We sell machine-tending and test equipment from a catalogue to small machine shops, colleges and laboratories.
They ask for a compact six-axis industrial arm that moves small workpieces between machines and fixtures.

1. Volume: 1,200 arms a year.
2. Parts and assembly should cost no more than 7,000 dollars, without the controller.
3. Payload 5 kg, gripper included. Reach 706 mm from the vertical axis to the wrist centre.
4. Repeatability within ±0.05 mm at full reach.
5. Speed: at least 300°/s on the three main axes, 400°/s on forearm roll and wrist bend, 600°/s at the tool flange.
6. Travel each way: at least 150° at the base, 170° forearm roll, 120° wrist bend, 300° tool flange.
7. Tool moments: 12 N m about forearm roll, 12 about wrist bend, 7 about the flange axis.
8. It bolts to our stands, which have four M10 threads on a 160 mm square. The base, sockets included, stays within 260 × 220 mm.
9. Above the base, the arm is at most 240 mm wide, to work between machines.
10. Two people lift it into place: 35 kg at most.
11. Grippers have the ISO 9409-1-31.5-4-M5 pattern. They need signals, 24 V at 1 A and two 6-bar air lines near the wrist, with nothing outside the arm to snag.
12. Our controller supplies 200 V three-phase, 1 kVA. The arm must stay where it is when power fails.
13. Indoor use, with dust and oily hands. Customers do routine service without unbolting the arm or losing its zero.
14. We assemble, test, mill, turn and cut sheet ourselves. Regular suppliers do forging, extrusion, moulding, all kinds of casting, gears, heat treatment, painting, springs, harnesses and electronics.

**Design reasoning**

## What the load asks of each joint

The worst static case is the arm stretched level. The wrist centre is then 618 mm from the shoulder and the flange 698 mm. The 5 kg asks 5 × 9.81 × 0.698 = 34 N m at the shoulder. The links add about 45 N m, from estimated masses of 8.9, 3.4, 2.7 and 1.4 kg at 0.15, 0.31, 0.49 and 0.63 m. At the elbow the sum is 28 N m.

The 12 N m wrist moment lets 5 kg sit 245 mm beyond the wrist centre. That raises the shoulder to 87 N m and the elbow to 36 N m.

## Fitting six drives inside a 240 mm arm

| Choice | Taken | Rejected, and why |
|---|---|---|
| Reducers | Strain-wave | Planetary: 3 arcmin of play is 0.6 mm at 706 mm |
| Shoulder motor | Inside the lower arm, by belt | On the shoulder axis: 77 mm to the hub face + 122 mm motor + 77 mm on the other side = 276 mm |
| Base motor | 61.5 mm beside the axis, by spur gears | On the axis: no way up the centre for a 26 mm cable bundle |
| Flange motor | In the forearm, by belt and mitre gears | Behind the flange: its 56 mm moves the flange from 80 to 136 mm out, so 5 kg takes 6.7 of the 12 N m instead of 3.9 |

The lower arm is an H. Two cheeks hold the shoulder and elbow from both sides, and a box between them holds both motors. Over its covers it is 2 × (82 + 25) = 214 mm wide.

Link lengths give the reach: 88 mm forward to the shoulder, 310 mm to the elbow, then 305 mm forward and 40 mm up. 88 + 310 + √(305² + 40²) = 706 mm.

## Torque and speed, axis by axis

Rated output is motor torque × ratio × 0.75, with 81 counted as 80, capped at the reducer's own rating.

| Axis | Static need, N m | Rated / peak, N m | Motor and ratio | Top speed | Motor rpm |
|---|---|---|---|---|---|
| Base | none | 76 / 216 | 400 W, 53/29 × 50 = 91 | 376°/s | 5,726 |
| Shoulder | 79–87 | 87 / 204 | 400 W, 101 | 350°/s | 5,892 |
| Elbow | 28–36 | 38 / 96 | 200 W, 81 | 400°/s | 5,400 |
| Roll | 12 | 9.6 / 28 | 50 W, 1.6 × 50 = 80 | 450°/s | 6,000 |
| Bend | 12 | 9.6 / 28 | 50 W, 81 | 450°/s | 6,075 |
| Flange | 7 | 6 / 18 | 50 W, 50 | 720°/s | 6,000 |

The flange belt crosses the bend joint, so its motor also turns with the bend, 75 rpm more. Both wrist motors are therefore bought for 6,500 rpm.

Holding 12 N m takes 12/80 = 0.15 N m from a motor rated 0.16. Lifting it takes 12/(80 × 0.75) = 0.20 N m, which is 125% and allowed for a short move only.

## Carrying the arm

The base reducer has a cross-roller bearing that carries everything above it. Shoulder and elbow are held at both ends, so they need only a gear set and ball bearings, which serves the cost aim better than complete bearing units. The shoulder has an 80×110×16 and a 65×90×13 bearing, 83.5 mm apart. The base drive's peak adds up to 216/0.0835 = 2.6 kN to each.

At the shoulder's 204 N m peak, the cheek floors above the motor box (two of about 5 × 97 mm) see 204,000 × 48.5 / 761,000 = 13 MPa. The tighter place is the web in the roll housing that carries the forearm. It is 8 mm thick out to Ø76 and 4 mm beyond, with an estimated 33 MPa at repeated peaks, still to be tested.

## Backlash at the base

The spur pair is the only gear play before a large lever. It has 0.10 mm at a pitch radius of 39.75 mm, divided by 50 in the reducer. At the flange, 786 mm out, that is 0.04 mm. Two pins set the pair's centres, in holes reamed in one set-up with the wheel's bearing seat.

## What 1,200 a year and the cost aim do to the pieces

The lower arm from solid would start as 433 × 164 × 136 mm, 9.7 litres of aluminium for a casting of about 1 litre. Pressure die casting would not take the sand cores that make the links hollow. So the links are cast in sand or gravity dies, with nominal walls of 4.5 to 5 mm, 1.2° draft and 2 mm of machining stock. In iron, the turret and lower arm alone would add about 2.1 l × 4.5 kg/l = 9 kg.

| Pieces | Material | Process |
|---|---|---|
| Base, turret | Aluminium A356 | Gravity die casting, milled, painted |
| Lower arm, elbow casing, roll housing, forearm, wrist body | Aluminium A356 | Sand casting, milled, painted |
| Belt, harness and forearm covers, elbow hood | PC-ABS | Injection moulding |
| Hubs, trunnion, twist housing, cable tube, pulleys | Aluminium 6061-T6 | Turning; pulley teeth end-milled, as their fixed rim leaves a hob no way out |
| Base motor mount | Aluminium 6061-T6 | Laser cutting, milled seats |
| Shafts, collars, sleeves, cup flanges, bend hub, tool flange | Steel C45 | Turning |
| Spur gears | 42CrMo4, quenched and tempered | Turning, finish hobbing |
| Roll pipe; wrist cap | Stainless 304; 303 | Drawn tube; turning |
| Motor plates | Steel S235 | Laser cutting, tapped |
| Clamps, bracket, guard, strap, pulley rims | Steel DC01 | Laser cutting; all but the rims bent |
| Lids, connector and battery plates | Aluminium 5052 | Laser cutting |
| Gaskets; battery board | NBR; FR4 | Die cutting; circuit board |

Sharing serves the cost aim too. One forearm cover fits both sides. One motor plate takes the 400 W and 200 W motors. One cable hub and one input shaft serve both shoulder and elbow.

Motors, reducers, belts, bearings, seals, brakes, connectors and the lapped mitre pair are bought. The brief names no source for bending sheet, die-cutting gaskets, zinc plating or blackening, so suppliers must be found.

## Getting cables through turning joints

The trunk rises through a 35 mm bore on the base axis, leaves by the shoulder's hollow bearing, climbs one cheek and ends at two motors and a junction. Thinner leads go on into the elbow, and those for the wrist pass the forearm's roll axis in a pipe of 15 mm bore. Clamps hold the bundle on each side of a turning joint, and free lengths between them take the twist. The gripper's lead and air tubes run with it to sockets on top of the forearm.

At the base, 170° over 480 mm is about 355° a metre along the bundle's middle. At the roll axis, 190° over 360 mm is about 530° a metre. Usual torsion cable allows some 360°, so the loop in the elbow hood must take part of that turn by bending.

## Building it and opening it again

1. The turret takes the base reducer, the shoulder's gear ring and its bearings, and goes onto the base. Gears and motor follow from below.
2. The lower arm drops over the turret. The cable hub centres it, then the drive hub slides in while its input is turned until the teeth mesh. The elbow goes the same way.
3. Shoulder and elbow motors slide on slotted plates to tension their belts.
4. The forearm comes as a unit with its reducer. Wrist, wrist motors, harness and covers follow.

The encoder battery sits on a plate that comes off the back with four screws. The controller stays on during the change, with its stop button pressed, and feeds the encoders, so they keep their zero.

## Check against the brief

| Target | Verdict |
|---|---|
| 7,000 dollars | Not costed: quotes at 1,200 a year and assembly must be added up; castings, shared pieces and ordinary ball bearings serve it |
| 5 kg at 706 mm | Reach met. Load not shown: 79 of 87 N m at the shoulder; with the longest tool about 87 of 87, no margin, and 36 of 38 at the elbow, all on estimated masses. The links must be weighed, and lightened if the sums then pass the ratings; to be tested |
| ±0.05 mm | To be tested; the base gears use ±0.02 |
| Speeds | Met by the motors: 350°/s at the slowest main axis, 450 and 720 at the wrist; the shoulder's reducer is still to be confirmed |
| Travel | Met by the joints: ±170, ±190, ±135, ±360°. Not shown for the roll cables: what their loop takes by bending must be worked out, or their free length must grow to 190/360 = 0.53 m; cable life to be tested |
| 12, 12, 7 N m | Met for holding; continuous lifting is missed, at 9.6, 9.6 and 6; the controller spaces such lifts so that each motor's rms torque stays within 0.16 N m |
| Stand and base size | Met: 160 mm square; 232 × 194 mm with sockets |
| Width 240 mm | Met: 214 mm |
| 35 kg | Met on the estimates: 16.4 kg from the lower arm on and 13.1 below it add up to 29.5, to be weighed; the 27 kg specified must be corrected to suit |
| Gripper pattern | Met: the holes, and a 20 H7 recess 6 mm deep, as the 12 mm bore behind it would centre no standard gripper. The reducer's threads keep the flange's six screws on the recess's edge, so they are sunk 9.2 mm; at 7 mm their heads would stand 2 mm into it. Their bores cut 34.5° each out of its wall. The six lands of 25.5° between them let a gripper shift at most 1/cos 17.25° = 1.05 times as far as a full wall would |
| Gripper services | Missed in part: inside the arm up to the outlets on the forearm, but from there past the wrist the lead and tubes hang outside. Gears fill the wrist, so the buyer must say whether a sleeve with a free loop beside it will do; how far the flange can turn with that must be tested |
| 1 kVA | To be tested, but the sum fails: all motors at rated power would give 1,150 W at their shafts and draw more, so the controller caps what they draw together at 1 kVA, which slows combined moves |
| Stays put without power | Brake on every motor; the shoulder's must hold 87/101 = 0.86 N m, to be confirmed |
| Dust, service | Covers and seals fitted, sealing to be tested; battery change met; belt change missed, since that joint must be zeroed again; with its belt off, no brake holds it either. A pin must lock each belted joint at a known angle, to carry it and give back its zero. For the roll belt, bend and flange must be pinned too, as the wrist's leads run through its loop and have to be unplugged |

Two limits stay open:
- At 350°/s the shoulder's wave generator turns 5,833 rpm against its ring, which the supplier must confirm for grease. Otherwise the controller must hold the shoulder to the brief's 300°/s, which needs 5,000, also to be confirmed.
- With the forearm rolled, its corners meet the lower arm up to 10° sooner, so the controller must limit the elbow by posture.

Hard stops exist only at the base and for the shoulder's forward lean. This can't stay, as an overrun could crush someone: the shoulder's backward lean and both ends of the elbow need stops too, and all of them, the present M8 screws included, must be sized for a hit at full speed.

The model below has neither the missing stops, the locking pins nor a sleeve yet: their places and sizes still have to be worked out. Its release waits for the stops, the locking pins, the buyer's word on the sleeve, and the costing, weighing, sums, confirmations and tests named above; the controller's limits on lifts, total power, elbow posture and, if need be, shoulder speed must be in before the first arm ships.

design.py (build123d, millimetres) builds the pieces and their assembly, and ends with product, the parts list, where each made piece names the folder of its shop programs. Its other words: bodies: what moves as one, the first standing still; joins: how the copies of a body hold; joints: a tree, each at 0 in the pose drawn; couples: gears, screws, belts and cables; cables: drawn only; order: each copy with the way it comes from, and how far; show: about six seconds of the product at work; stands: false if it is held, hung or bolted down; mounted: what a wall, door or bench holds; yearly: how many are made in a year; spec: the ratings, loads, sizes and flows of such a product; drives: what moves each axis; tools: tool points with their payload. Part 1 of 5:

FILE: design.py
"""Six-axis handling arm for 5 kg, reach 706: base, turret, lower arm, elbow casing, forearm, wrist body and tool flange."""
import math
from bisect import bisect
from functools import cache
from itertools import accumulate
from typing import NamedTuple

from build123d import *


# ---- Axes and pose
SHOULDER_X, SHOULDER_Z, LOWER_ARM, ELBOW_RISE, FOREARM, WRIST = 88, 330, 310, 40, 305, 80
POSE_L, POSE_U, POSE_B = -21, 14.5, 84  # lower arm from upright, forearm above level, wrist down from the forearm

# ---- Fits and stock
SLIP, PRESS, JOURNAL = 0.04, 0.1, 0.01  # off a spigot; onto the pressed cable tube; onto a shaft in a bearing (k5)
SEAT, SMALL_SEAT = 0.02, 0.005  # off the seat of a large bearing (N7), and of a small one or the R input's (K6)
SLIDING_SEAT = 0.02  # onto the seat of the S input's upper bearing (H7), which slides in on its shaft
GASKET_T, GASKET_GAP = 1, 0.85  # as cut, and as squeezed
PAD_T, PAD_GAP = 5, 3.5  # foam as sold, and as squeezed
HUB_SHIM, BEVEL_SHIM = 0.3, 0.2  # chosen at assembly: they set the end play of shoulder, elbow and wrist, and the backlash of the bevel pair
LEAD, STOCK, DRAFT, WALL = 0.5, 2, 1.2, 5  # lead-in chamfer; machining stock, draft and wall of the castings
PITCH = {2.5: 0.45, 3: 0.5, 4: 0.7, 5: 0.8, 6: 1, 8: 1.25, 10: 1, 12: 1}  # 10 and 12 are the fine threads of the user's fittings
CORE = {2.5: 2.05, 3: 2.5, 4: 3.3, 5: 4.2, 6: 5, 8: 6.8, 10: 9, 12: 11}
CLEAR = {2.5: 2.9, 3: 3.4, 4: 4.5, 5: 5.5, 6: 6.6}
COVER_HOLE = {4: CLEAR[4], 5: 5.8}  # the lower arm's long moulded covers have the coarse series of ISO 273
GREASE_D = 3  # passages from the grease plugs into the reducers

# ---- Harness
TRUNK_D, LEAD_D, USER_D = 8, 3.5, 4  # trunk cables; leads of the 50 W motors; the user's lead and air tubes
TRUNK_STEP, LEAD_STEP, LEAD_ROW = 8.5, 4.1, 3.3  # from line to line in the two bundles, and from row to row
TRUNK_H, LEADS_H = TRUNK_STEP + TRUNK_D, 2 * LEAD_ROW + LEAD_D
TRUNK_PITCH, LEADS_PITCH, JUNCTION_PITCH, CLAMP_W = 34, 28, 40, 12  # screws of the two clamps and of the junction; a clamp's width
BRACKET_T, BRACKET_H, BRACKET_BOLT_X, BRACKET_BOLT_Y = 2, 17, -28, 13  # a bracket in the turret holds the trunk on the S axis, over the cable tube
BASE_CLAMP_X, BASE_CLAMP_Y = 10, 46  # the base holds it beside the axis, a slack loop away

# ---- Base
FOOT, FOOT_H, FOOT_R, BOLT_SQUARE = 194, 12, 21, 160  # four M10 bolts hold it down
BOLT_SEAT, BOLT_WASHER, BOLT_L = 10.5, 2, 25  # spot face over the foot's underside, washer and length of these bolts
TUB_R, TUB_TOP_R, TUB_H, NECK_R, NECK_Z, BASE_H = 95, 91, 152, 79, 182, 199
BOX_BACK, BOX_HALF, BOX_H, BOX_BLEND = -114, 62, 185, 30
HATCH_R, HATCH_HALF, HATCH_BACK, HATCH_LAP, HATCH_Z = 78, 46, -98, 11, 4.5  # opening in the underside
PANEL_W, PANEL_H, PANEL_Z, PANEL_T, PANEL_LAP = 104, 146, 77, 4, 12  # connector plate
DOOR_W, DOOR_H, DOOR_Y, DOOR_WINDOW = 83, 66, 29, (62, 58, 4)  # battery plate, and its window in the connector plate
STOP_R, STOP_Z = 87, 188  # the heads of two screws meet at 171 degrees each way, past the controller's limits

# ---- S axis
GEAR_M, PINION_TEETH, WHEEL_TEETH, S_RATIO = 1.5, 29, 53, 50
BACKLASH = 0.05  # off the teeth of each gear: the pair runs free until its centres close by 0.14, and its 0.1 comes to 0.04 at full reach
S_MOTOR_X = -GEAR_M * (PINION_TEETH + WHEEL_TEETH) / 2
MOUNT_Z, MOUNT_TOP, GEAR_Z, GEAR_TOP, DECK_Z, DECK_TOP, S_RING_Z, S_TOP = 130, 142, 145, 154.5, 157, 172, 183, 214
MOUNT_R, MOUNT_HALF, MOUNT_BACK, MOUNT_CORNER, GEAR_ROOM_R = 69, 44, -96, 31, 58
S_D, S_SPLINE_D, S_OUT_PCD, S_IN_PCD, S_GEAR_PCD = 142, 110, 132, 100, 48  # size 32 hollow strain-wave unit
S_BEARING_Z, S_RETAINER_PCD, S_VENT_Z, S_VENT_R, S_INLET_Z, S_INLET_R = 160, 81, 167, 39.5, 218, 56
TUBE_D, TUBE_BORE, TUBE_TOP, TURRET_PAD_Z = 40, 35, 231, 233

# ---- Turret
DRUM_Z, DRUM_TOP, FLOOR_TOP, INLET_WALL = 200, 230, 221, 3
SHOULDER_R, BARREL_HALF = 60, 56
NECK_ROWS = [(224, -77, 77, 77, 2), (232, -77, 78, 72, 2.1), (241, -77, 83, 60, 2.6), (251, -76, 88, 51, 3.2), (264, -70, 95, 46, 3.8),
             (282, -50, 103, 44, 4), (302, -18, 109, 43, 4), (326, 32, 113, 42, 4)]  # height, back, front, half width, fullness
SLOPE_X, SLOPE_Z, SLOPE_ANGLE = -24, 286, 34  # flat on the turret's back
LID_L, LID_W, LID_T, LID_LAP = 84, 66, 1.5, 11
LUG_HALF, LUG_X, LUG_NOSE, LUG_ANGLE = 28, 95, 213, 45

# ---- Lower arm: sides are +1 (belts, far) and -1 (harness, near)
ARM_BACK, ARM_FRONT, ARM_ELBOW_R, ARM_SHOULDER_R = -57, 40, 57, {1: 66, -1: 62}
BOSS_Y, CHEEK_Y, HUB_Y, TRAY_Y, RIM_Y = 57.5, 67.5, 71, 73, 82
BRIDGE_Z, BRIDGE_TOP, BRIDGE_R, BRIDGE_TOP_R, LEDGE_Y = 62.5, 199, 26, 20, 61
BRIDGE_FRONT_R, BRIDGE_ROOM_R = 28, 19  # the upper front corner, which the folded forearm clears as cast, and the core's other corners
ARM_COVER_H, ARM_COVER_R, COVER_WALL, ARM_SCREW_INSET, ARM_SCREW_SEAT = 25, 18, 3, 6.5, 10
EAR_X, EAR_Z, EAR_R, EAR_Y = 61, 52, 9, 63
POST_ANGLE, POST_Y = 160.5, 52  # the ear's screw meets a post on the turret when the arm has leant forward 151 degrees
CLAMP_Z, JUNCTION_Z, CLAMP_Y = (58, 246), 205, 80

# ---- L and U axes: heights along the axis count from the middle of the arm
SEAL_Y, CUP_Y, INPUT_Y, PULLEY_Y, HUB_FLANGE = 49, 51, 61, 82, 6
WAVE_Y, WAVE_TOP, CABLE_BORE = 23, 37, 52
CUP_PILOT, CUP_BOSS_T, DIAPHRAGM_T = 1.5, 4, 0.5  # how far a cup's boss sinks into its flange; how thick boss and diaphragm are
INPUT_FLOAT, INPUT_GAP = 0.1, PULLEY_Y - INPUT_Y - 16  # end play of the input's two bearings, and the room between them
RELIEF_D = 82  # behind a 65x90 bearing, so that the shoulder touches its outer ring only
ARM_MOTOR_X, ARM_SLOT_X, ARM_SLOT_Z, PLATE_T = -8.5, 36.5, 12, 4


class Joint(NamedTuple):
    """Seal track, bearing and hub flange of one side of the shoulder or elbow."""
    track: float
    seal: float
    bore: float
    outside: float
    width: float
    pcd: float
    flange: float


class Gearset(NamedTuple):
    """A cup-type strain-wave set: circular spline, flexspline cup and wave generator; the boss of the cup and the screws through it."""
    size: int
    ratio: int
    d: float
    pcd: float
    m: float
    flange: float
    cup: float
    length: float
    boss: float
    boss_pcd: float
    boss_m: float
    boss_screw: float
    boss_bore: float


LARGE, SMALL = Joint(90, 110, 80, 110, 16, 99, 107), Joint(75, 100, 65, 90, 13, 84, 92)
# The L and U cups have the stock bosses of CSG-25-2A and CSG-20-2A
L_SET, U_SET = Gearset(25, 100, 85, 75, 4, 7, 64, 32, 40, 30, 6, 12, 20), Gearset(20, 80, 70, 62, 3, 5, 52, 28, 32, 24, 5, 12, 16)
B_SET = Gearset(14, 80, 50, 44, 3, 6, 36.5, 23.5, 25, 20, 3, 6, 12)
CUP_FLANGE_BOLTS, CUP_FLANGE_SCREW = {L_SET: (54, 5), U_SET: (44, 4)}, 25  # circle and size of the twelve screws from hub to cup flange, and their length


class Belt(NamedTuple):
    """An HTD belt and the teeth of its two pulleys."""
    pitch: int
    length: int
    width: int
    motor: int
    driven: int

    def radius(self, teeth):
        """A pulley's outside radius: the pitch line runs in the belt's cords."""
        return teeth * self.pitch / math.tau - {5: 0.57, 3: 0.38}[self.pitch]

    @property
    def centres(self):
        free = self.length - self.pitch * (self.motor + self.driven) / 2
        return (free + math.sqrt(free**2 - 2 * (self.pitch * (self.driven - self.motor) / math.pi) ** 2)) / 4


L_BELT, U_BELT, R_BELT, WRIST_BELT = Belt(5, 305, 10, 21, 21), Belt(5, 390, 10, 19, 19), Belt(3, 219, 6, 25, 40), Belt(3, 300, 6, 20, 20)
L_MOTOR_Z = math.sqrt(L_BELT.centres**2 - ARM_MOTOR_X**2)
U_MOTOR_Z = LOWER_ARM - math.sqrt(U_BELT.centres**2 - ARM_MOTOR_X**2)


class Motor(NamedTuple):
    """An AC servomotor: square, length behind its face, pilot, bolt circle and screws; the shaft, its shoulder, its end and its key; the section of its plugs."""
    square: float
    length: float
    pilot: float
    pcd: float
    m: float
    shaft: float
    shoulder: float
    end: float
    key: float
    plug: tuple


MOTOR_400, MOTOR_200 = Motor(60, 122, 50, 70, 4, 14, 6, 24, 5, (10, 20)), Motor(60, 106, 50, 70, 4, 14, 6, 24, 5, (10, 20))
# The small plugs pass the roll pipe one after another, before the slit bush goes in
MOTOR_ROLL, MOTOR_WRIST = Motor(40, 88, 30, 46, 3, 8, 5, 15.5, 2, (7, 9)), Motor(40, 56, 30, 46, 3, 8, 16, 26.5, 2, (7, 9))
MOTOR_FLANGE, ANGLE_PLUG_H = 6, 8

# ---- Elbow casing and R axis: x counts from the U axis
ELBOW_R, HEAD_BACK, HEAD_FRONT, HEAD_CORNER = 55, -62, 50, 13
# x, bottom, top, half width; the top starts inside the hood's sweep, and rises to leave a wall over the upper bolts
HEAD_ROWS = [(-64, -52, 88.5, 46), (-35, -52, 95, 46), (-6, -47, 94, 45), (23, -33, 97, 45), (52, -19, 101, 47)]
HOOD_DEPTH, HOOD_SWEEP = 41, 109  # the hood stays inside this radius to pass the lower arm's bridge
R_FLANGE_T, R_FLANGE_HALF, R_FLANGE_H, R_BOLT_Y, R_BOLT_Z, R_BOLT_SEAT, R_BOSS_D = 9.5, 46, 58, 28, 51.5, 7, 90
R_ROOM_X, R_WALL_X, R_SPLINE_X, R_RING_X, R_OUT_X, R_RATIO = 33, 35.5, 45, 55, 77, 50
R_SHIM_D, R_RACE_X = 47, R_SPLINE_X - 1.1  # a shim ring under the circular spline laps the outer ring of the wave generator's bearing
R_GROOVE_D, R_GROOVE_W = 28.8, 1.6  # groove for a snap ring SW 30, behind that bearing's inner ring
R_WAY_D, R_WAY_X = 32, -27  # milled way for the roll shaft past the boss of the U spline
R_D, R_SPLINE_D, R_OUT_PCD, R_IN_PCD, R_SPIGOT_D, R_BODY_D = 80, 62, 74, 54, 86, 68  # size 17 hollow unit
R_WEB_D, R_WEB_X = 76, 43  # a step on the roll housing's back thickens the web that carries the forearm
PIPE_D, PIPE_SEAT, PIPE_BORE, PIPE_BACK, PIPE_END, PIPE_PRESS = 18, 17, 15, -78, 87, 0.04
R_MOTOR_Y, R_SHAFT_BORE, R_HUB_D, R_GREASE_X, R_GREASE_R = -8.5, 20, 25, 83, 18
R_MOTOR_Z = ELBOW_RISE - math.sqrt(R_BELT.centres**2 - R_MOTOR_Y**2)
SMALL_SLOT, CABLE_PORT, PORT_D, GUARD_CLAMP_Z = 27.5, (-28.5, 21), 18, 22.5
R_NOTCH, R_NOTCH_AT = (39, 13, 4.5), (7, 23)  # over the R motor's window, for its plugs and leads
GUARD_T, GUARD_HALF, GUARD_H, GUARD_ENDS, GUARD_EDGE, GUARD_BOLT = 1.5, 22.5, 18, (-37.5, 16), 4, 31  # hood over the R belt
TONGUE_HALF, TONGUE_END = 19.5, -72  # the guard's crown goes on over the motor's pulley
SIDE_Y, SIDE_PAD, SIDE_PAD_ANGLE, SIDE_PAD_STEP, SIDE_BOSS = 48, (-8, 81), 20, 12, (-46, 86)  # pad and boss on the head's near side

# ---- Forearm: x counts from the U axis, z from the R axis
FORE_BACK, FORE_HALF_H, FORE_KNEE, FORK_R, FORE_RIM, FORE_WALL, FORE_END_WALL = 75, 46, 212, 35, 45, 4.5, 89
FORK_ROOT, FORK_Y, FORK_FLOOR = 226, 32, 39
FORE_COVER_X, FORE_COVER_H, FORE_COVER_WALL, FORE_SCREW_SEAT = 85, 12, 2.5, 4
WRIST_MOTOR_Y, WRIST_MOTOR_Z, BRAKE_D, BRAKE_H, BRAKE_PCD = 22.5, 20.5, 40, 14, 35
WRIST_MOTOR_X = FOREARM - math.sqrt(WRIST_BELT.centres**2 - WRIST_MOTOR_Z**2)
FORE_CLAMP_X, FORE_CLAMP_Y, OUTLET_X, OUTLET_STEP = 108, 8, 143, 15  # clamp of the leads, and the user's outlets on top

# ---- Wrist: sizes count from the wrist centre
WRIST_R, WRIST_HALF, NOSE_X, NOSE_BOLT, NOSE_EAR, HOUSING_T = 33, 30, 37, 25, 4.5, 6
CAP_D, SEAM_X, CAP_X, CAP_END, FLANGE_D, FLANGE_X = 62, 57, 64, 75, 40, 68
TOOL_PCD, TOOL_BORE, FLANGE_DOWEL_R = 31.5, 12, 14
TOOL_RECESS, RECESS_X, FLANGE_SINK = 20, WRIST - 6, 9.2  # the recess centres the gripper; the flange's screws are sunk below its floor
B_CUP_Y, B_FLANGE_Y, B_FACE, B_HUB_D, B_FLANGE_D, B_FLAT, B_PCD = 36, 37.5, 40, 48, 60, 24.5, 54  # the hub that holds the B flexspline
B_SPLINE_Y, B_RACE_Y, B_HUB_BORE, B_WAVE_TOP, B_WAVE_BORE = B_CUP_Y - B_SET.length, 23, 38, 25, 6
T_PILOT, T_PCD, T_OUT_D, T_OUT_PCD, T_RATIO = 48, 56, 34, 20, 50  # flat size 17 unit, 62 across and 26.5 long
BEVEL_M, BEVEL_TEETH, BEVEL_TOE, BEVEL_FACE, BEVEL_BACK, BEVEL_HUB = 1, 20, 6.4, 7.5, 18, 14  # stock mitre gears, 18 from apex to back
BEVEL_BACKLASH = 0.03  # off the teeth of each mitre gear
BEVEL_SEAT, BEVEL_END, TRUNNION_PCD, TRUNNION_D, NOSE_BORE = 19.5, 38.5, 31, 25, 23


# ================================================================ Places
def toward(way, x=0, y=0, z=0):
    """A place at (x, y, z) whose own z points that way."""
    return Plane((x, y, z), x_dir=(0, way[0], 0) if abs(way[0]) == 1 else (1, 0, 0), z_dir=way).location


def side(s, y=0, x=0, z=0):
    """A place on side s of a link, y from its middle, looking outward."""
    return toward((0, s, 0), x, s * y, z)


def front(x=0, y=0, z=0):
    return toward((1, 0, 0), x, y, z)


def rear(x=0, y=0, z=0):
    return toward((-1, 0, 0), x, y, z)


def under(z=0, x=0, y=0):
    return toward((0, 0, -1), x, y, z)


def up(z):
    return Pos(0, 0, z)


def polar(r, angle):
    return r * math.cos(math.radians(angle)), r * math.sin(math.radians(angle))


def ring(at, pcd, count, start=0):
    """Places evenly round a bolt circle."""
    return [at * Pos(*polar(pcd / 2, start + 360 * k / count)) for k in range(count)]


def corners(at, a, b):
    return [at * Pos(i * a, j * b) for i, j in ((1, 1), (-1, 1), (-1, -1), (1, -1))]


def raised(places, height):
    return [p * up(height) for p in places]


def flipped(places, height=0):
    """The same places moved along their z and looking the other way."""
    return [p * under(height) for p in places]


# ================================================================ Features
def outline(points):
    """A flat face through (x, y) or (x, y, corner radius)."""
    with BuildSketch() as s:
        Polygon(*[p[:2] for p in points], align=None)
        for p in points:
            if len(p) > 2:
                fillet(s.vertices().sort_by_distance((p[0], p[1], 0))[0], p[2])
    return s.sketch if s.face().normal_at().Z > 0 else Sketch([-s.face()])


def spun(points):
    """The solid of revolution about z through (radius, z)."""
    return Solid.revolve(Face(Wire.make_polygon([(r, 0, z) for r, z in points])), 360, Axis.Z)


def rod(at, d, z0, z1, d1=None):
    """A round or tapered plug along the z of a place."""
    return spun([(0, z0), (d / 2, z0), ((d1 or d) / 2, z1), (0, z1)]).moved(at)


def block(x0, x1, y0, y1, z0, z1):
    return Solid.make_box(abs(x1 - x0), abs(y1 - y0), abs(z1 - z0), Plane((min(x0, x1), min(y0, y1), min(z0, z1))))


def cut(*solids):
    add(list(solids), mode=Mode.SUBTRACT)


class Round(NamedTuple):
    """A turned shape from z = start: (diameter, up to z) outside and inside, with every outside corner chamfered."""
    start: float
    outside: list
    inside: list = []
    edge: float = LEAD

    def contour(self, steps, sign):
        """(radius, z) along one wall, from start to end; sign is 1 outside and -1 inside."""
        wall = lambda k: abs(self.outside[k][0] - (self.inside[k][0] if self.inside else 0)) / 2
        points, z0 = [], self.start
        for k, (d, z1) in enumerate(steps):
            drops = [sign * (d - steps[j][0]) / 2 if 0 <= j < len(steps) else wall(-1 if j > 0 else 0) for j in (k - 1, k + 1)]
            a, b = (round(min(self.edge, drop / 3, (z1 - z0) / 3), 1) if drop > 0 and d else 0 for drop in drops)
            r = d / 2
            points += [(r - sign * a, z0), (r, z0 + a)] if a else [(r, z0)]
            points += [(r, z1 - b), (r - sign * b, z1)] if b else [(r, z1)]
            z0 = z1
        return points

    @property
    def end(self):
        return self.outside[-1][1]

    def revolve(self):
        points = self.contour(self.outside, 1) + self.contour(self.inside or [(0, self.end)], -1)[::-1]
        revolve(Plane.XZ * outline(points), Axis.Z)


class Flat(NamedTuple):
    """A face or pocket milled down to a place: a rounded rectangle (w, h, r), or an outline. Open: the cutter runs out on all sides."""
    at: Location
    size: tuple
    height: float
    open: bool = False

    def sketch(self):
        return self.size() if callable(self.size) else rounded(*self.size)

    def solids(self):
        return [Solid.extrude(self.sketch().face(), (0, 0, self.height)).moved(self.at)]


class Bore(NamedTuple):
    """A stepped seat sunk from z = top: (diameter, down to z) or (diameter, down to z, FIT). Fits have a lead-in."""
    at: Location
    top: float
    steps: list

    def solids(self):
        points, z0 = [(0, self.top)], self.top
        for d, z1, *fit in self.steps:
            points += [(d / 2 + LEAD, z0), (d / 2, z0 - LEAD)] if fit else [(d / 2, z0)]
            points.append((d / 2, z0 := z1))
        return [spun(points + [(0, z0)]).moved(self.at)]


class Spigot(NamedTuple):
    """All that stands round a diameter, milled away from z = top down to z = foot; it has a lead-in."""
    at: Location
    d: float
    top: float
    foot: float
    reach: float

    def solids(self):
        r = self.d / 2
        return [spun([(r - LEAD, self.top), (r, self.top - LEAD), (r, self.foot), (self.reach, self.foot), (self.reach, self.top)]).moved(self.at)]


FIT = "fit"


class Holes(NamedTuple):
    """Drilled holes, each sunk along -z of its place; tapped to thread with m, reamed, or counterbored (diameter, depth)."""
    at: list
    d: float
    depth: float
    through: bool = False
    m: float = 0
    thread: float = 0
    ream: bool = False
    sink: tuple = ()
    above: float = 0
    point: float = 140

    def solids(self):
        wide, deep = self.sink or (self.m, self.thread)
        points = [(0, self.above)] + ([(wide / 2, self.above), (wide / 2, -deep)] if wide else [])
        if deep < self.depth:
            points += [(self.d / 2, -deep if wide else self.above), (self.d / 2, -self.depth)]
        hole = spun(points + [(0, -self.depth - (0 if self.through else self.d / 2 / math.tan(math.radians(self.point / 2))))])
        return [hole.moved(p) for p in self.at]


def tapped(at, m, engaged, above=0):
    """Blind threads for screws that go in so far."""
    thread = round(engaged + 1.6 * PITCH[m], 1)
    return Holes(at, CORE[m], round(thread + 1.7 * PITCH[m], 1), m=m, thread=thread, above=above)


def tapped_through(at, m, depth, above=0):
    return Holes(at, CORE[m], depth, True, m, depth, above=above)


def clear(at, m, depth, sink=()):
    return Holes(at, CLEAR[m], depth, True, sink=sink)


def spot_faces(seats, d, depth):
    """Flat-bottomed recesses whose floors lie at the places."""
    return Holes(raised(seats, depth), 0, depth, True, sink=(d, depth))


def grease_ports(at, m, depth, above=1):
    """Passages whose mouths are tapped for a plug."""
    return Holes(at, CORE[m], depth, m=m, thread=m + 2.5, above=above, point=118)


def clamp_screws(at, pitch):
    return [at * Pos(s * pitch / 2, 0) for s in (1, -1)]


def bracket_screws(at):
    return [at * Pos(BRACKET_BOLT_X, s * BRACKET_BOLT_Y) for s in (1, -1)]


def machine(features):
    for feature in features:
        cut(*feature.solids())


def rounded(w, h, r):
    with BuildSketch() as s:
        if 2 * r >= max(w, h):
            Circle(r)
        elif 2 * r >= min(w, h):
            SlotOverall(max(w, h), min(w, h), rotation=90 * (h > w))
        else:
            RectangleRounded(w, h, r)
    return s.sketch


def keyhole(r, half, back, corner=8, blend=10):
    """A circle with a square lobe toward -x."""
    with BuildSketch() as s:
        Circle(r)
        with Locations((back / 2, 0)):
            RectangleRounded(-back, 2 * half, corner)
        fillet([v for v in s.vertices() if abs(math.hypot(v.X, v.Y) - r) < 1e-3 and abs(abs(v.Y) - half) < 1e-3], blend)
    return s.sketch


def section(z, x0, x1, half, n):
    """A level outline from x0 to x1; n is 2 for an ellipse and 4 for a full one. Both halves lean in from y = 0 by the draft."""
    mid, long, lean, edges = (x0 + x1) / 2, (x1 - x0) / 2, half * math.tan(math.radians(DRAFT)) * min(n - 2, 1) * 1.5, []
    for wide in (half, -half):
        turns = [k * math.pi / 400 for k in range(401)]
        rise = [abs(math.sin(t)) ** (2 / n) if 0 < k < 400 else 0 for k, t in enumerate(turns)]
        fine = [Vector(mid + (long - lean * r) * math.copysign(abs(math.cos(t)) ** (2 / n), math.cos(t)), wide * r, z) for t, r in zip(turns, rise)]
        run = [0, *accumulate((b - a).length for a, b in zip(fine, fine[1:]))]
        spots = [(bisect(run, s := run[-1] * k / 12) - 1, s) for k in range(1, 12)]
        points = [fine[0], *(fine[i] + (fine[i + 1] - fine[i]) * ((s - run[i]) / (run[i + 1] - run[i])) for i, s in spots), fine[-1]]
        ways = [Vector(-lean, way * wide, 0).normalized() * (run[-1] / 12) for way in (1, -1)]
        edges.append(Edge.make_spline(points, ways, parameters=list(range(13)), scale=False))
    return Wire(edges)


def flowing(rows, count=16):
    """A smooth solid through level sections, evened out on curves that pass through the rows and never overshoot them."""
    steps = [math.hypot(b[0] - a[0], max(abs(v - u) for u, v in zip(a[1:4], b[1:4]))) for a, b in zip(rows, rows[1:])]
    rates = [[(v - u) / h for u, v in zip(a, b)] for a, b, h in zip(rows, rows[1:], steps)]
    slopes = [rates[0], *([2 * p * q / (p + q) if p * q > 0 else 0 for p, q in zip(a, b)] for a, b in zip(rates, rates[1:])), rates[-1]]
    wires = []
    for i in range(count):
        s, k = i * sum(steps) / (count - 1), 0
        while k < len(steps) - 1 and s > steps[k]:
            s, k = s - steps[k], k + 1
        t, h = s / steps[k], steps[k]
        wires.append(section(*[(1 + 2 * t) * (1 - t) ** 2 * a + t * (1 - t) ** 2 * h * p + t * t * (3 - 2 * t) * b + t * t * (t - 1) * h * q
                               for a, b, p, q in zip(rows[k], rows[k + 1], slopes[k], slopes[k + 1])]))
    return Solid.make_loft(wires)


def lean(length):
    """What the draft amounts to over a length."""
    return length * math.tan(math.radians(DRAFT))


# ================================================================ Base: gravity die casting, pulled along z
FLOOR_BOLTS = corners(up(BOLT_SEAT), BOLT_SQUARE / 2, BOLT_SQUARE / 2)
HATCH_SCREWS = [under(HATCH_Z, *polar(HATCH_R + 5.5, a)) for a in (0, 55, 110, -110, -55)] + [under(HATCH_Z, -84, s * (HATCH_HALF + 5)) for s in (1, -1)]
PANEL = rear(BOX_BACK, 0, PANEL_Z)
PANEL_WINDOW = (PANEL_W - 2 * PANEL_LAP, PANEL_H - 2 * PANEL_LAP, 10)
PANEL_SCREWS = [Pos(i * (PANEL_W / 2 - 6), j * (PANEL_H / 2 - 6)) for i, j in ((1, 1), (0, 1), (-1, 1), (-1, 0), (-1, -1), (0, -1), (1, -1), (1, 0))]
MOUNT_SCREWS = [under(MOUNT_TOP, *polar(63.5, a)) for a in (22.5, 67.5, 112.5, -112.5, -67.5, -22.5)] + [under(MOUNT_TOP, -72, s * 38) for s in (1, -1)]
# A round and a relieved pin set the centres of the spur pair; their holes are reamed together with the wheel's bearing seat
MOUNT_DOWELS = [under(MOUNT_TOP, 0, s * 63.5) for s in (1, -1)]
S_SPLINE_SCREWS = ring(under(DECK_Z), S_IN_PCD, 16, 11.25)
S_RETAINERS = ring(under(S_BEARING_Z), S_RETAINER_PCD, 4, 45)  # their washers carry the upright input by its lower bearing
BASE_STOP = Pos(-STOP_R, 0, STOP_Z)
# The reducer is greased from above, through the turret, and vents under its teeth; the gear room is greased at the pinion and vents behind the wheel
VENT_MOUTH, REDUCER_VENT, GEAR_VENT = 84, Pos(), Rot(0, 0, 67.5)
BASE_VENTS = [turn * front(VENT_MOUTH, 0, S_VENT_Z) for turn in (REDUCER_VENT, GEAR_VENT)]
GEAR_INLET = rear(BOX_BACK, -14, DECK_Z - 3)
SITE_EARTH = side(-1, BOX_HALF - 2.5, -104, 95)  # a thread for the site's earth wire, which stays empty
BASE_EARTH = under(MOUNT_TOP - STOCK, -91, 38)


def hatch_outline(gap=0):
    return keyhole(HATCH_R + HATCH_LAP - gap, HATCH_HALF + HATCH_LAP - gap, HATCH_BACK - HATCH_LAP + gap, 10, 12)


def blend(s, z):
    """The level section of the hollow blend between box and tub, on side s."""
    over = max(z - TUB_H, 0) / (NECK_Z - TUB_H)
    r = TUB_R + (TUB_TOP_R - TUB_R) * (min(z, TUB_H) + STOCK) / (TUB_H + STOCK) - (TUB_TOP_R - NECK_R) * over**2 * (3 - 2 * over) - 0.6
    half, big = BOX_HALF - lean(z + STOCK) - 0.4, BOX_BLEND * (1 - 0.6 * over)
    centre = Vector(-math.sqrt((r + big) ** 2 - (half + big) ** 2), s * (half + big))
    a, b, inside = centre - Vector(0, s * big), centre.normalized() * r, Vector(-55, s * 48)
    arc = Edge.make_three_point_arc(a, centre + ((a + b) / 2 - centre).normalized() * big, b)
    return Wire([arc, Edge.make_line(b, inside), Edge.make_line(inside, a)]).moved(up(z))


@cache
def base_skin():
    with BuildPart() as p:
        with BuildSketch(Plane.XZ):
            with BuildLine():
                Polyline((0, BASE_H + STOCK), (0, -STOCK), (TUB_R, -STOCK), (TUB_TOP_R, TUB_H))
                Spline((TUB_TOP_R, TUB_H), (86, 169), (NECK_R, NECK_Z), tangents=[(TUB_TOP_R - TUB_R, TUB_H + STOCK), (-lean(1), 1)])
                Polyline((NECK_R, NECK_Z), (NECK_R - lean(BASE_H + STOCK - NECK_Z), BASE_H + STOCK), (0, BASE_H + STOCK))
            make_face()
        revolve(axis=Axis.Z)
        with BuildPart() as box:
            with BuildSketch(Plane.XY.offset(-STOCK)):
                with Locations(((BOX_BACK - STOCK - lean(BOX_H)) / 2, 0)):
                    RectangleRounded(STOCK + lean(BOX_H) - BOX_BACK, 2 * BOX_HALF, 11)
            extrude(amount=BOX_H + STOCK, taper=DRAFT)
            fillet(box.faces().sort_by(Axis.Z)[-1].edges(), 2)
        # the box flows into the tub on both sides
        for s in (1, -1):
            add(Solid.make_loft([blend(s, z) for z in range(2, BOX_H - 4, 11)]))
        with BuildSketch(Plane.XY.offset(-STOCK)):
            RectangleRounded(FOOT, FOOT, FOOT_R)
        extrude(amount=FOOT_H + STOCK, taper=2)
        extrude(Pos(-STOP_R + 4, 0, BOX_H - 3) * rounded(28, 20, 10), STOP_Z + 4.6 - BOX_H, taper=3)
    return p.part


@cache
def base_room():
    with BuildPart() as p:
        revolve(Plane.XZ * outline([(0, FOOT_H + 2), (TUB_R - WALL - 0.5, FOOT_H + 2, 4), (TUB_TOP_R - WALL, DECK_Z, 8), (0, DECK_Z)]), Axis.Z)
        with BuildSketch(Plane.XY.offset(FOOT_H + 2)):
            with Locations(((BOX_BACK + 8) / 2, 0)):
                RectangleRounded(-BOX_BACK - 8, 2 * (BOX_HALF - WALL - 3), 8)
        extrude(amount=BOX_H - WALL - FOOT_H - 2)
        cut(rod(Pos(), 2 * NECK_R, DECK_Z, BASE_H), block(-STOP_R - 10, -NECK_R + 5, -9, 9, DECK_Z, BASE_H))
        # wall of the gear room, under the deck
        extrude(up(MOUNT_TOP - STOCK) * keyhole(MOUNT_R, MOUNT_HALF, BOX_BACK), DECK_Z + WALL - MOUNT_TOP + STOCK, mode=Mode.SUBTRACT)
        extrude(up(MOUNT_Z) * keyhole(GEAR_ROOM_R, 28, S_MOTOR_X - 28, 24), DECK_Z - MOUNT_Z)
        extrude(up(-STOCK) * keyhole(HATCH_R, HATCH_HALF, HATCH_BACK), FOOT_H + 2 * STOCK + 2)
    return p.part


BASE_CUTS = [
    Flat(under(), (250, 220, 5), 6, True),
    Flat(under(HATCH_Z), hatch_outline, HATCH_Z),
    Flat(under(MOUNT_TOP), lambda: keyhole(MOUNT_R + 1, MOUNT_HALF + 1, MOUNT_BACK - 1, MOUNT_CORNER + 1), STOCK),
    Bore(under(), -DECK_Z, [(S_RETAINER_PCD + 13, -S_BEARING_Z), (72 - SEAT, -S_BEARING_Z - 9, FIT), (66, -DECK_TOP)]),
    Bore(under(0, S_MOTOR_X), -DECK_Z, [(16, -DECK_Z - 4)]),
    Holes([under(0, 0, s * 85) * Pos(s * 45, 0) for s in (1, -1)], 6, 8, ream=True),  # locating holes 6 H7
    Holes([under(0, 57, 81)], 12, 7.5, ream=True),  # locating hole 12 H7
    Holes(MOUNT_DOWELS, 4.98, 9, ream=True),
    tapped_through(HATCH_SCREWS, 4, FOOT_H + 2 - HATCH_Z),
    spot_faces(raised(S_SPLINE_SCREWS, -5.5), 10, 5.5),
    Flat(up(BASE_H), (170, 170, 85), 4, True),
    Bore(Pos(), BASE_H, [(S_D + 3, DECK_TOP + 2), (S_SPLINE_D, DECK_TOP, FIT)]),
    clear(flipped(S_SPLINE_SCREWS, DECK_Z - DECK_TOP), 5, DECK_TOP - DECK_Z),
    spot_faces([BASE_STOP], 14, 2),
    tapped([BASE_STOP], 8, 12),
    spot_faces(FLOOR_BOLTS, 22, FOOT_H - BOLT_SEAT),
    Holes(flipped(FLOOR_BOLTS, -BOLT_SEAT), 12, FOOT_H, True),
    Flat(rear(BOX_BACK, 0, BOX_H / 2), (140, 200, 5), 8, True),
    Flat(PANEL * up(-9), PANEL_WINDOW, 9),
    tapped([PANEL * p for p in PANEL_SCREWS], 4, 9.5),
    grease_ports([GEAR_INLET], 6, 29, 0),
    spot_faces(BASE_VENTS[:1], 14, 7),
]
BASE_DRILLED = [
    tapped(MOUNT_SCREWS, 5, 8),
    tapped(S_RETAINERS, 4, 5),
    tapped([BASE_EARTH], 4, 5, above=1),
    tapped([SITE_EARTH], 4, 3, above=1.5),
    grease_ports(BASE_VENTS, 6, VENT_MOUTH - S_VENT_R + 0.5, 5.5),
    Holes([REDUCER_VENT * Pos(S_VENT_R, 0, DECK_TOP)], GREASE_D, DECK_TOP - S_VENT_Z),
    Holes([GEAR_VENT * under(S_BEARING_Z, S_VENT_R)], GREASE_D, S_VENT_Z - S_BEARING_Z),
]


@cache
def make_base():
    with BuildPart() as p:
        add(base_skin())
        cut(base_room())
        machine(BASE_CUTS + BASE_DRILLED)
    return p.part


# ================================================================ Turret: gravity die casting, parted at y = 0
SHOULDER = Pos(SHOULDER_X, 0, SHOULDER_Z)
SLOPE = Pos(SLOPE_X, 0, SLOPE_Z) * Rot(0, -SLOPE_ANGLE, 0)
LID_WINDOW = (LID_L - 2 * LID_LAP, LID_W - 2 * LID_LAP, 8)
LID_SCREWS = corners(Pos(), LID_L / 2 - 6, LID_W / 2 - 6)
S_OUT_SCREWS = ring(under(S_TOP), S_OUT_PCD, 12, 15)
# Grease enters before the L teeth and leaves behind them
L_INLET, L_VENT = (SHOULDER * Rot(0, a, 0) * front(SHOULDER_R, y) for a, y in ((200, 27.5), (247.5, 15)))
S_INLET_TURN = Rot(0, 0, 120)
S_INLET = S_INLET_TURN * front(NECK_R, 0, S_INLET_Z)
TURRET_PAD, TURRET_EARTH = up(TURRET_PAD_Z), Pos(-41, 0, TURRET_PAD_Z)  # under the lid
TURRET_STOP = under(DRUM_Z, STOP_R)
TURRET_POST = SHOULDER * Rot(0, POST_ANGLE, 0) * side(1, POST_Y, EAR_X, EAR_Z)
LUG_FACE = Pos(LUG_X, 0, LUG_NOSE) * Rot(0, LUG_ANGLE, 0)


def spline_screws(gears):
    return ring(side(1, CUP_Y - gears.length), gears.pcd, 16, 11.25)


def bearing_bore(at, joint, *more):
    """Seal seat and bearing seat in one end of a barrel."""
    seal = [(joint.seal, SEAL_Y, FIT)] * (joint.seal > joint.outside)
    return Bore(at, BARREL_HALF, [*seal, (joint.outside - SEAT, SEAL_Y - joint.width, FIT), *more])


def barrel(at, r):
    """A joint's barrel with stock on its ends and draft from the middle."""
    end, drop = BARREL_HALF + STOCK, lean(BARREL_HALF + STOCK) / 2
    return spun([(0, -end), (r - drop, -end), (r + drop, 0), (r - drop, end), (0, end)]).moved(at * side(1))


@cache
def turret_skin():
    with BuildPart() as p:
        revolve(Plane.XZ * outline([(0, DRUM_Z - STOCK), (NECK_R, DRUM_Z - STOCK), (NECK_R, DRUM_TOP, 4), (0, DRUM_TOP)]), Axis.Z)
        add(flowing(NECK_ROWS))
        cut(*[block(-90, 90, -70, 70, STOCK + 0.8, 40).moved(SLOPE * Rot(s * DRAFT, 0, 0)) for s in (1, -1)])
        add(barrel(SHOULDER, SHOULDER_R))
        add(rod(TURRET_POST, 19, -10, STOCK, 17))
        # the lug that carries the S stop screw
        lug = outline([(60, DRUM_Z - STOCK), (LUG_X, DRUM_Z - STOCK), (LUG_X, LUG_NOSE), (LUG_X - 19, LUG_NOSE + 19), (60, LUG_NOSE + 19)])
        for s in (1, -1):
            extrude(side(-1) * lug, s * LUG_HALF, taper=DRAFT)
    return p.part


@cache
def turret_room():
    wall_y = CUP_Y - L_SET.length - 12
    with BuildPart() as p:
        add(flowing([(FLOOR_TOP, -57, 57, 57, 2), (232, -60, 62, 55, 2.2), (243, -68, 74, 47, 2.8), (254, -68, 81, 41, 3.3), (266, -61, 87, 39, 3.6),
                     (282, -42, 94, 37, 4), (302, -8, 101, 36, 4), (321, 34, 106, 36, 4)]))
        cut(block(-90, 90, -70, 70, -7, 40).moved(SLOPE), rod(Pos(), 74, FLOOR_TOP - 1, TUBE_TOP, 68))
        cut(rod(SHOULDER * side(1), 2 * SHOULDER_R - 2, wall_y, 70), rod(SHOULDER * side(-1), 2 * SHOULDER_R - 2, 32, 70))
        add(rod(SHOULDER * side(1), 2 * (SHOULDER_R - WALL), -32, wall_y))
        # pad for the cable bracket and the earth screw
        with BuildSketch(Plane.XY.offset(FLOOR_TOP - 1)):
            with Locations((BRACKET_BOLT_X, 0)):
                RectangleRounded(14, 2 * BRACKET_BOLT_Y + 14, 5)
            with Locations((TURRET_EARTH.position.X + 5, 0)):
                SlotCenterToCenter(10, 12)
        extrude(amount=TURRET_PAD_Z - FLOOR_TOP + 1, mode=Mode.SUBTRACT)
        # a rib on the floor covers the end of the S grease inlet
        cut(rod(S_INLET, CORE[5] + 2 * INLET_WALL, S_INLET_R - NECK_R - 2 * INLET_WALL, 0))
    return p.part


TURRET_CUTS = [
    Flat(under(DRUM_Z, 8), (190, 170, 5), 6, True),
    Bore(under(), -DRUM_Z, [(S_D, -S_TOP, FIT), (65 + SLIDING_SEAT, -S_TOP - 7, FIT), (59, -S_TOP - 9), (TUBE_D, -TUBE_TOP - 1, FIT)]),
    tapped(S_OUT_SCREWS, 5, 9),
    tapped([TURRET_STOP], 8, 10),
    Flat(SHOULDER * side(1, BARREL_HALF), (124, 124, 62), 4, True),
    bearing_bore(SHOULDER * side(1), LARGE, (104, CUP_Y - L_SET.length + 3), (L_SET.d, CUP_Y - L_SET.length, FIT), (L_SET.cup + 2, CUP_Y - L_SET.length - 5)),
    tapped([SHOULDER * p for p in spline_screws(L_SET)], L_SET.m, 7),
    spot_faces([TURRET_POST], 20, STOCK + 1),
    tapped_through([TURRET_POST], 8, 15),
    Flat(SHOULDER * side(-1, BARREL_HALF), (124, 124, 62), 4, True),
    bearing_bore(SHOULDER * side(-1), SMALL, (RELIEF_D, 31)),
    Flat(SLOPE, (LID_L + 4, LID_W + 4, 8), STOCK + 1),
    Flat(SLOPE * up(-8), LID_WINDOW, 8),
    tapped_through([SLOPE * p for p in LID_SCREWS], 4, 9),
]
TURRET_DRILLED = [
    tapped_through([L_INLET], 6, 9, above=1),
    grease_ports([L_VENT], 5, SHOULDER_R - L_SET.cup / 2),
    grease_ports([S_INLET], 5, NECK_R - S_INLET_R + 1),
    Holes([S_INLET_TURN * under(S_TOP, S_INLET_R)], GREASE_D, S_INLET_Z - S_TOP),
    tapped(bracket_screws(TURRET_PAD) + [TURRET_EARTH], 4, 6, above=1),
    tapped([LUG_FACE * Pos(-11, s * 14) for s in (1, -1)], 4, 5, above=1),
]


@cache
def make_turret():
    with BuildPart() as p:
        add(turret_skin())
        cut(turret_room())
        machine(TURRET_CUTS + TURRET_DRILLED)
    return p.part


# ================================================================ Lower arm: sand casting, parted at x = 0; the shoulder axis is its origin
ELBOW = up(LOWER_ARM)
ARM_JOINTS = {"L drive": (Pos(), 1, LARGE), "L cable": (Pos(), -1, SMALL), "U drive": (ELBOW, 1, SMALL), "U cable": (ELBOW, -1, SMALL)}
ARM_MID = (ARM_BACK + ARM_FRONT) / 2
BRIDGE_MID = (L_MOTOR_Z + U_MOTOR_Z) / 2
ARM_STOP = side(-1, -EAR_Y, EAR_X, EAR_Z)
CHEEK_PLUGS = [side(-1, -CHEEK_Y - lean(x), x, z) for x, z in ((20, 243), (3, 222))]  # in the far cheek's inner face
ARM_PADS = [(side(-1, CLAMP_Y, ARM_MID, z), pitch) for z, pitch in zip((*CLAMP_Z, JUNCTION_Z), (TRUNK_PITCH, LEADS_PITCH, JUNCTION_PITCH))]


def arm_outline(s, inset=0):
    """The cheek on side s, seen from outside."""
    r, e, back, ahead = ARM_SHOULDER_R[s] - inset, ARM_ELBOW_R - inset, ARM_BACK + inset, ARM_FRONT - inset
    with BuildSketch() as sk:
        with Locations(Rot(0, 0, -90 * s)):
            Circle(r)
        with Locations(Pos(0, -s * LOWER_ARM) * Rot(0, 0, 90 * s)):
            Circle(e)
        with Locations((ARM_MID, -s * LOWER_ARM / 2)):
            Rectangle(ahead - back, LOWER_ARM)
        fillet([v for v in sk.vertices() if abs(v.X - ahead) < 1e-3], 45 + inset)
        fillet([v for v in sk.vertices() if abs(v.X - back) < 1e-3 and abs(v.Y) < LOWER_ARM / 2], 120 + inset)
    return sk.sketch


def arm_screws(s):
    """Cover screws on side s, seen from outside, each with its x toward the edge."""
    r, e = ARM_SHOULDER_R[s] - ARM_SCREW_INSET, ARM_ELBOW_R - ARM_SCREW_INSET
    spots = [(*polar(r, a), a) for a in (24, -82, 183)] + [(polar(e, a)[0], LOWER_ARM + polar(e, a)[1], a) for a in (3, 135)]
    spots += [(ARM_FRONT - ARM_SCREW_INSET, z, 0) for z in (BRIDGE_MID, 234)] + [(ARM_BACK + ARM_SCREW_INSET, z, 180) for z in (56, BRIDGE_MID, 234)]
    return [Pos(x, -s * z) * Rot(0, 0, -s * a) for x, z, a in spots]


def hub_screws(at, joint):
    return ring(at, joint.pcd, 12, 15)


def arm_plate_screws(z):
    return corners(side(1, TRAY_Y, ARM_MOTOR_X, z), ARM_SLOT_X, ARM_SLOT_Z)


def between(half, z0, z1):
    """The drafted gap between two faces that look at each other across the arm."""
    wide = half + lean(80)
    return Solid.extrude(outline([(0, -half), (80, -wide), (80, wide), (0, half), (-80, wide), (-80, -wide)]).face(), (0, 0, z1 - z0)).moved(up(z0))


@cache
def lower_arm_skin():
    with BuildPart() as p:
        for s in (1, -1):
            extrude(side(s, CHEEK_Y - 1) * arm_outline(s), RIM_Y + STOCK - CHEEK_Y + 1)
        cut(between(CHEEK_Y, -80, LOWER_ARM + 80))
        with BuildPart():
            add([rod(side(1), 2 * SHOULDER_R, -TRAY_Y, TRAY_Y), rod(ELBOW * side(1), 2 * ELBOW_R, -TRAY_Y, TRAY_Y)])
            add(block(-24, 24, -TRAY_Y, TRAY_Y, SHOULDER_R - 10, BRIDGE_Z + 4))
            cut(between(BOSS_Y, -80, LOWER_ARM + 80))
        bridge = outline([(0, BRIDGE_Z), (ARM_FRONT, BRIDGE_Z + lean(ARM_FRONT), BRIDGE_R), (ARM_FRONT, BRIDGE_TOP - lean(ARM_FRONT), BRIDGE_FRONT_R),
                          (0, BRIDGE_TOP), (ARM_BACK, BRIDGE_TOP + lean(ARM_BACK), BRIDGE_TOP_R), (ARM_BACK, BRIDGE_Z - lean(ARM_BACK), BRIDGE_R)])
        extrude(side(-1, -TRAY_Y) * bridge, 2 * TRAY_Y)
        # the ear that carries the shoulder's stop screw
        with BuildPart() as ear:
            with BuildSketch(Plane.YZ.offset(0)):
                with Locations(((EAR_Y + RIM_Y) / 2 - 2, EAR_Z - 1)):
                    Rectangle(RIM_Y - EAR_Y + 1, 2 * EAR_R + 3)
            extrude(amount=EAR_X + EAR_R, taper=DRAFT)
            fillet([e for e in ear.faces().sort_by(Axis.X)[-1].edges() if abs(e.tangent_at().Y) > 0.9], EAR_R - 1)
    return p.part

@cache
def lower_arm_room():
    with BuildPart() as p:
        for s in (1, -1):
            extrude(side(s, TRAY_Y) * arm_outline(s, WALL), RIM_Y + 2 * STOCK - TRAY_Y)
            cut(*[rod(side(s) * at, 2 * ARM_SCREW_INSET + 1, TRAY_Y - 1, RIM_Y + 2 * STOCK) for at in arm_screws(s)])
        for at, pitch in ARM_PADS:
            extrude(at * up(HUB_Y - CLAMP_Y) * rounded(pitch + 12, 13, 6.5), CLAMP_Y - HUB_Y + STOCK, mode=Mode.SUBTRACT)
        cut(block(ARM_BACK, ARM_FRONT, TRAY_Y - 1, TRAY_Y + STOCK, L_MOTOR_Z - 32, U_MOTOR_Z + 32))
        high = BRIDGE_TOP - BRIDGE_Z - 2 * WALL
        back, ahead, low, top = ARM_BACK + WALL, ARM_FRONT - WALL, BRIDGE_Z + WALL, BRIDGE_TOP - WALL
        hollow = outline([(back, low, BRIDGE_ROOM_R), (ahead, low, BRIDGE_ROOM_R), (ahead, top, BRIDGE_FRONT_R - WALL), (back, top, BRIDGE_ROOM_R)])
        extrude(side(-1, -LEDGE_Y) * hollow, CHEEK_Y + LEDGE_Y)
        extrude(side(1, -RIM_Y, ARM_MOTOR_X, (BRIDGE_Z + BRIDGE_TOP) / 2) * rounded(64, high - 0.4, 4), 2 * RIM_Y)
    return p.part


LOWER_ARM_CUTS = [
    *[Flat(side(s, RIM_Y, 0, LOWER_ARM / 2 - 4), (150, 450, 5), 6, True) for s in (1, -1)],
    *[Bore(at * side(s), RIM_Y, [(joint.flange + 1, HUB_Y), (joint.track, BOSS_Y - 1, FIT)]) for at, s, joint in ARM_JOINTS.values()],
    *[tapped(hub_screws(at * side(s, HUB_Y), joint), 4, 6) for at, s, joint in ARM_JOINTS.values()],
    *[tapped([side(s, RIM_Y) * at for at in arm_screws(s)], 5, 6) for s in (1, -1)],
    Holes([side(1, RIM_Y) * arm_screws(1)[6]], CORE[5], RIM_Y - CHEEK_Y, True),  # this cover screw's hole comes out beside the plugs
    tapped_through([side(1, TRAY_Y, at.position.X, at.position.Z) for at in CHEEK_PLUGS], 5, TRAY_Y - CHEEK_Y),
    *[Flat(side(1, TRAY_Y, ARM_MOTOR_X, z), (85, 46, 5), RIM_Y - TRAY_Y) for z in (L_MOTOR_Z, U_MOTOR_Z)],
    Flat(side(1, TRAY_Y, ARM_MOTOR_X, BRIDGE_MID), (66, 128, 5), RIM_Y - TRAY_Y),
    Flat(side(1, -25, ARM_MOTOR_X, BRIDGE_MID), (66, 128, 10.5), TRAY_Y + 25),  # room for the motors, wherever the core has lain
    *[tapped(arm_plate_screws(z), 4, 7) for z in (L_MOTOR_Z, U_MOTOR_Z)],
    *[Flat(at, (pitch + 18, 18, 8), STOCK + 1) for at, pitch in ARM_PADS],
    *[tapped(clamp_screws(at, pitch), 3, 5) for at, pitch in ARM_PADS],
    spot_faces([ARM_STOP], 14, 3),
    tapped_through(flipped([ARM_STOP], EAR_Y - RIM_Y), 8, RIM_Y - EAR_Y + 1.5),
    # three threads for the zeroing gauge, round the near cheek's elbow end
    tapped([ELBOW * Rot(0, a, 0) * front(ARM_ELBOW_R, -74) for a in (4, 18, 32)], 3, 3, above=1),
]


@cache
def make_lower_arm():
    with BuildPart() as p:
        add(lower_arm_skin())
        cut(lower_arm_room())
        machine(LOWER_ARM_CUTS)
    return p.part


# ================================================================ Elbow casing: sand casting, parted at y = 0; the U axis is its origin
ROLL = up(ELBOW_RISE)
HOOD = rear(HEAD_BACK)
HOOD_SCREWS = [Pos(s * 38, z) * Rot(0, 0, 90 - s * (90 - a)) for s in (1, -1) for z, a in ((78, 30), (-42, -40))]
R_MOTOR = rear(HEAD_BACK, R_MOTOR_Y, R_MOTOR_Z)
GUARD = ROLL * HOOD
GUARD_SCREWS = [Pos(-GUARD_BOLT, y) for y in (GUARD_ENDS[0] + 10, GUARD_ENDS[1] - 10)]
R_RETAINERS = ring(GUARD, 51, 3)
R_BOLTS = corners(Pos(), R_BOLT_Y, R_BOLT_Z)
HEAD_PAD, HEAD_BOSS = side(-1, SIDE_Y, *SIDE_PAD) * Rot(0, 0, -SIDE_PAD_ANGLE), side(-1, SIDE_Y, *SIDE_BOSS)
# Grease enters before the U teeth and leaves behind them
U_INLET, U_VENT = (Rot(0, a, 0) * front(ELBOW_R, y) for a, y in ((85, 29), (67.5, 19.5)))


def slot_screws(at):
    return [at * Pos(s * SMALL_SLOT, 0) for s in (1, -1)]


def head(inset):
    """The casing's square head, lofted through drafted sections."""
    faces = []
    for x, z0, z1, half in HEAD_ROWS:
        w, lo, hi, r = half - inset, z0 + inset, z1 - inset, HEAD_CORNER - inset / 2
        faces.append(front(x) * outline([(0, lo), (w, lo + lean(w), r), (w, hi - lean(w), r), (0, hi), (-w, hi - lean(w), r), (-w, lo + lean(w), r)]))
    return Solid.make_loft([f.wire() for f in faces])


@cache
def elbow_skin():
    with BuildPart() as p:
        add(head(0))
        add(barrel(Pos(), ELBOW_R))
        for at, long, wide in ((HEAD_PAD, 2 * SIDE_PAD_STEP + 14, 14), (HEAD_BOSS, 11, 11)):
            extrude(at * up(-14) * rounded(long + 2, wide + 2, wide / 2 + 1), 14, taper=4)
    return p.part


@cache
def elbow_room():
    wall_y = CUP_Y - U_SET.length - 8.5
    with BuildPart() as p:
        add(head(WALL))
        add(block(HEAD_BACK + 9, R_ROOM_X, -60, 60, -60, 110), mode=Mode.INTERSECT)
        cut(rod(side(1), 2 * 41, wall_y, 33), rod(side(1), 2 * 51, 30, 70), rod(side(-1), 2 * 51, 32, 70))
        add(rod(side(1), 2 * (ELBOW_R - WALL), -32, wall_y) & block(-60, R_ROOM_X, -60, 60, -60, 60))
    return p.part


ELBOW_CUTS = [
    *[Flat(side(s, BARREL_HALF), (116, 116, 58), 4, True) for s in (1, -1)],
    bearing_bore(side(1), SMALL, (RELIEF_D, SEAL_Y - SMALL.width - 1.5), (U_SET.d + 2, CUP_Y - U_SET.length + 3), (U_SET.d, CUP_Y - U_SET.length, FIT),
                 (U_SET.cup + 2, CUP_Y - U_SET.length - 4.5)),
    bearing_bore(side(-1), SMALL, (RELIEF_D, 31)),
    Flat(front(HEAD_FRONT, 0, ELBOW_RISE - 2), (2 * R_FLANGE_HALF + 4, 2 * R_FLANGE_H + 12, 7), 7),
    Bore(ROLL * front(), HEAD_FRONT, [(R_SPIGOT_D, HEAD_FRONT - 3.5, FIT), (R_WEB_D + 2, R_WEB_X - 0.5), (R_BODY_D + 2, R_WALL_X - 0.5),
                                      (R_SPLINE_D + 1, R_ROOM_X - 1)]),
    Flat(ROLL * front(R_WAY_X), (R_WAY_D, R_WAY_D, R_WAY_D / 2), R_ROOM_X - R_WAY_X),  # room for the roll shaft, wherever the core has lain
    tapped([ROLL * front(HEAD_FRONT) * p for p in R_BOLTS], 6, 9),
    Flat(rear(HEAD_BACK, 0, 20), (100, 150, 5), 6, True),
    Bore(ROLL * rear(), -HEAD_BACK, [(42 - SMALL_SEAT, -HEAD_BACK - 7, FIT), (37, -HEAD_BACK - 10)]),
    Flat(R_MOTOR * up(-10), (42, 44, 4.5), 10),
    Flat(R_MOTOR * Pos(*R_NOTCH_AT, -10), R_NOTCH, 10),
    Bore(rear(0, *CABLE_PORT), -HEAD_BACK, [(PORT_D, -HEAD_BACK - 10)]),
    tapped_through([HOOD * p for p in HOOD_SCREWS] + [GUARD * p for p in GUARD_SCREWS] + slot_screws(R_MOTOR), 4, 10),
    tapped(R_RETAINERS, 4, 5),
]
ELBOW_DRILLED = [
    tapped(spline_screws(U_SET), U_SET.m, 5),
    # shallow threads on the near side and the barrel, which stay empty
    tapped([HEAD_PAD * Pos(k * SIDE_PAD_STEP, 0) for k in (-1, 0, 1)], 3, 3),
    tapped([Rot(0, 9, 0) * front(ELBOW_R, -52)], 3, 0.7, above=1),
    tapped_through([HEAD_BOSS], 4, 13),
    grease_ports([U_INLET], 6, ELBOW_R - U_SET.d / 2),
    grease_ports([U_VENT], 5, ELBOW_R - U_SET.cup / 2),
]


@cache
def make_elbow_casing():
    with BuildPart() as p:
        add(elbow_skin())
        cut(elbow_room())
        machine(ELBOW_CUTS + ELBOW_DRILLED)
    return p.part


# ================================================================ Roll housing: sand casting, pulled along the R axis, which is its z
R_SPLINE_SCREWS = ring(under(R_WALL_X), R_IN_PCD, 16, 11.25)


@cache
def roll_housing_skin():
    face = HEAD_FRONT + R_BOLT_SEAT + 1
    with BuildPart() as p:
        extrude(up(HEAD_FRONT - STOCK) * rounded(2 * R_FLANGE_HALF, 2 * R_FLANGE_H, 14), R_FLANGE_T + STOCK, taper=2)
        revolve(Plane.XZ * outline([(0, R_WALL_X - STOCK), (R_BODY_D / 2 + STOCK, R_WALL_X - STOCK), (R_BODY_D / 2 + STOCK + 0.5, R_WEB_X - STOCK, 3),
                                    (R_SPIGOT_D / 2 + STOCK, R_WEB_X - STOCK),
                                    (R_SPIGOT_D / 2 + STOCK + 0.2, HEAD_FRONT - STOCK), (R_BOSS_D / 2 + 0.3, face), (R_BOSS_D / 2 - 0.3, FORE_BACK + 1),
                                    (0, FORE_BACK + 1)]), Axis.Z)
    return p.part


ROLL_HOUSING_CUTS = [
    Flat(up(FORE_BACK - 1), (94, 94, 47), 4, True),
    Bore(Pos(), FORE_BACK - 1, [(R_D + 2, HEAD_FRONT + 1), (R_SPLINE_D, R_SPLINE_X, FIT), (R_SHIM_D + 0.1, R_RACE_X), (42 - SMALL_SEAT, R_RACE_X - 7, FIT),
                                (38, R_WALL_X - STOCK - 1)]),
    clear(raised(R_BOLTS, HEAD_FRONT + R_FLANGE_T), 6, R_FLANGE_T + STOCK, (11, R_FLANGE_T - R_BOLT_SEAT)),
    Flat(under(R_WALL_X), (76, 76, 38), 4, True),
    Spigot(under(), R_BODY_D, -R_WALL_X, -R_WEB_X, 53),
    Spigot(under(), R_WEB_D, -R_WEB_X, -HEAD_FRONT + 3, 53),
    Spigot(under(), R_SPIGOT_D - SLIP, -HEAD_FRONT + 3, -HEAD_FRONT, 72),
    clear(R_SPLINE_SCREWS, 3, R_SPLINE_X - R_WALL_X),
]


@cache
def make_roll_housing():
    with BuildPart() as p:
        add(roll_housing_skin())
        machine(ROLL_HOUSING_CUTS)
    return p.part


# ================================================================ Forearm: sand casting, parted at z = 0; its origin is on the R axis, over the U axis
BEND = Pos(FOREARM, 0, 0)
FORE_SCREWS = [Pos(x, s * z) * Rot(0, 0, s * a) for x, z, a in ((92, 39.5, 135), (142, 40.5, 90), (212, 40.5, 90), (282, 32.5, 83))
               for s in (1, -1)] + [Pos(FOREARM + FORK_R - 5, 0)]
WRIST_MOTORS = {s: side(s, WRIST_MOTOR_Y, WRIST_MOTOR_X, s * WRIST_MOTOR_Z) for s in (1, -1)}  # B on the far side, T on the near
R_OUT_SCREWS = ring(rear(R_OUT_X), R_OUT_PCD, 12, 15)
B_HUB_SCREWS = [Pos(*polar(B_PCD / 2, s * a)) for s in (1, -1) for a in (45, 90, 135)]
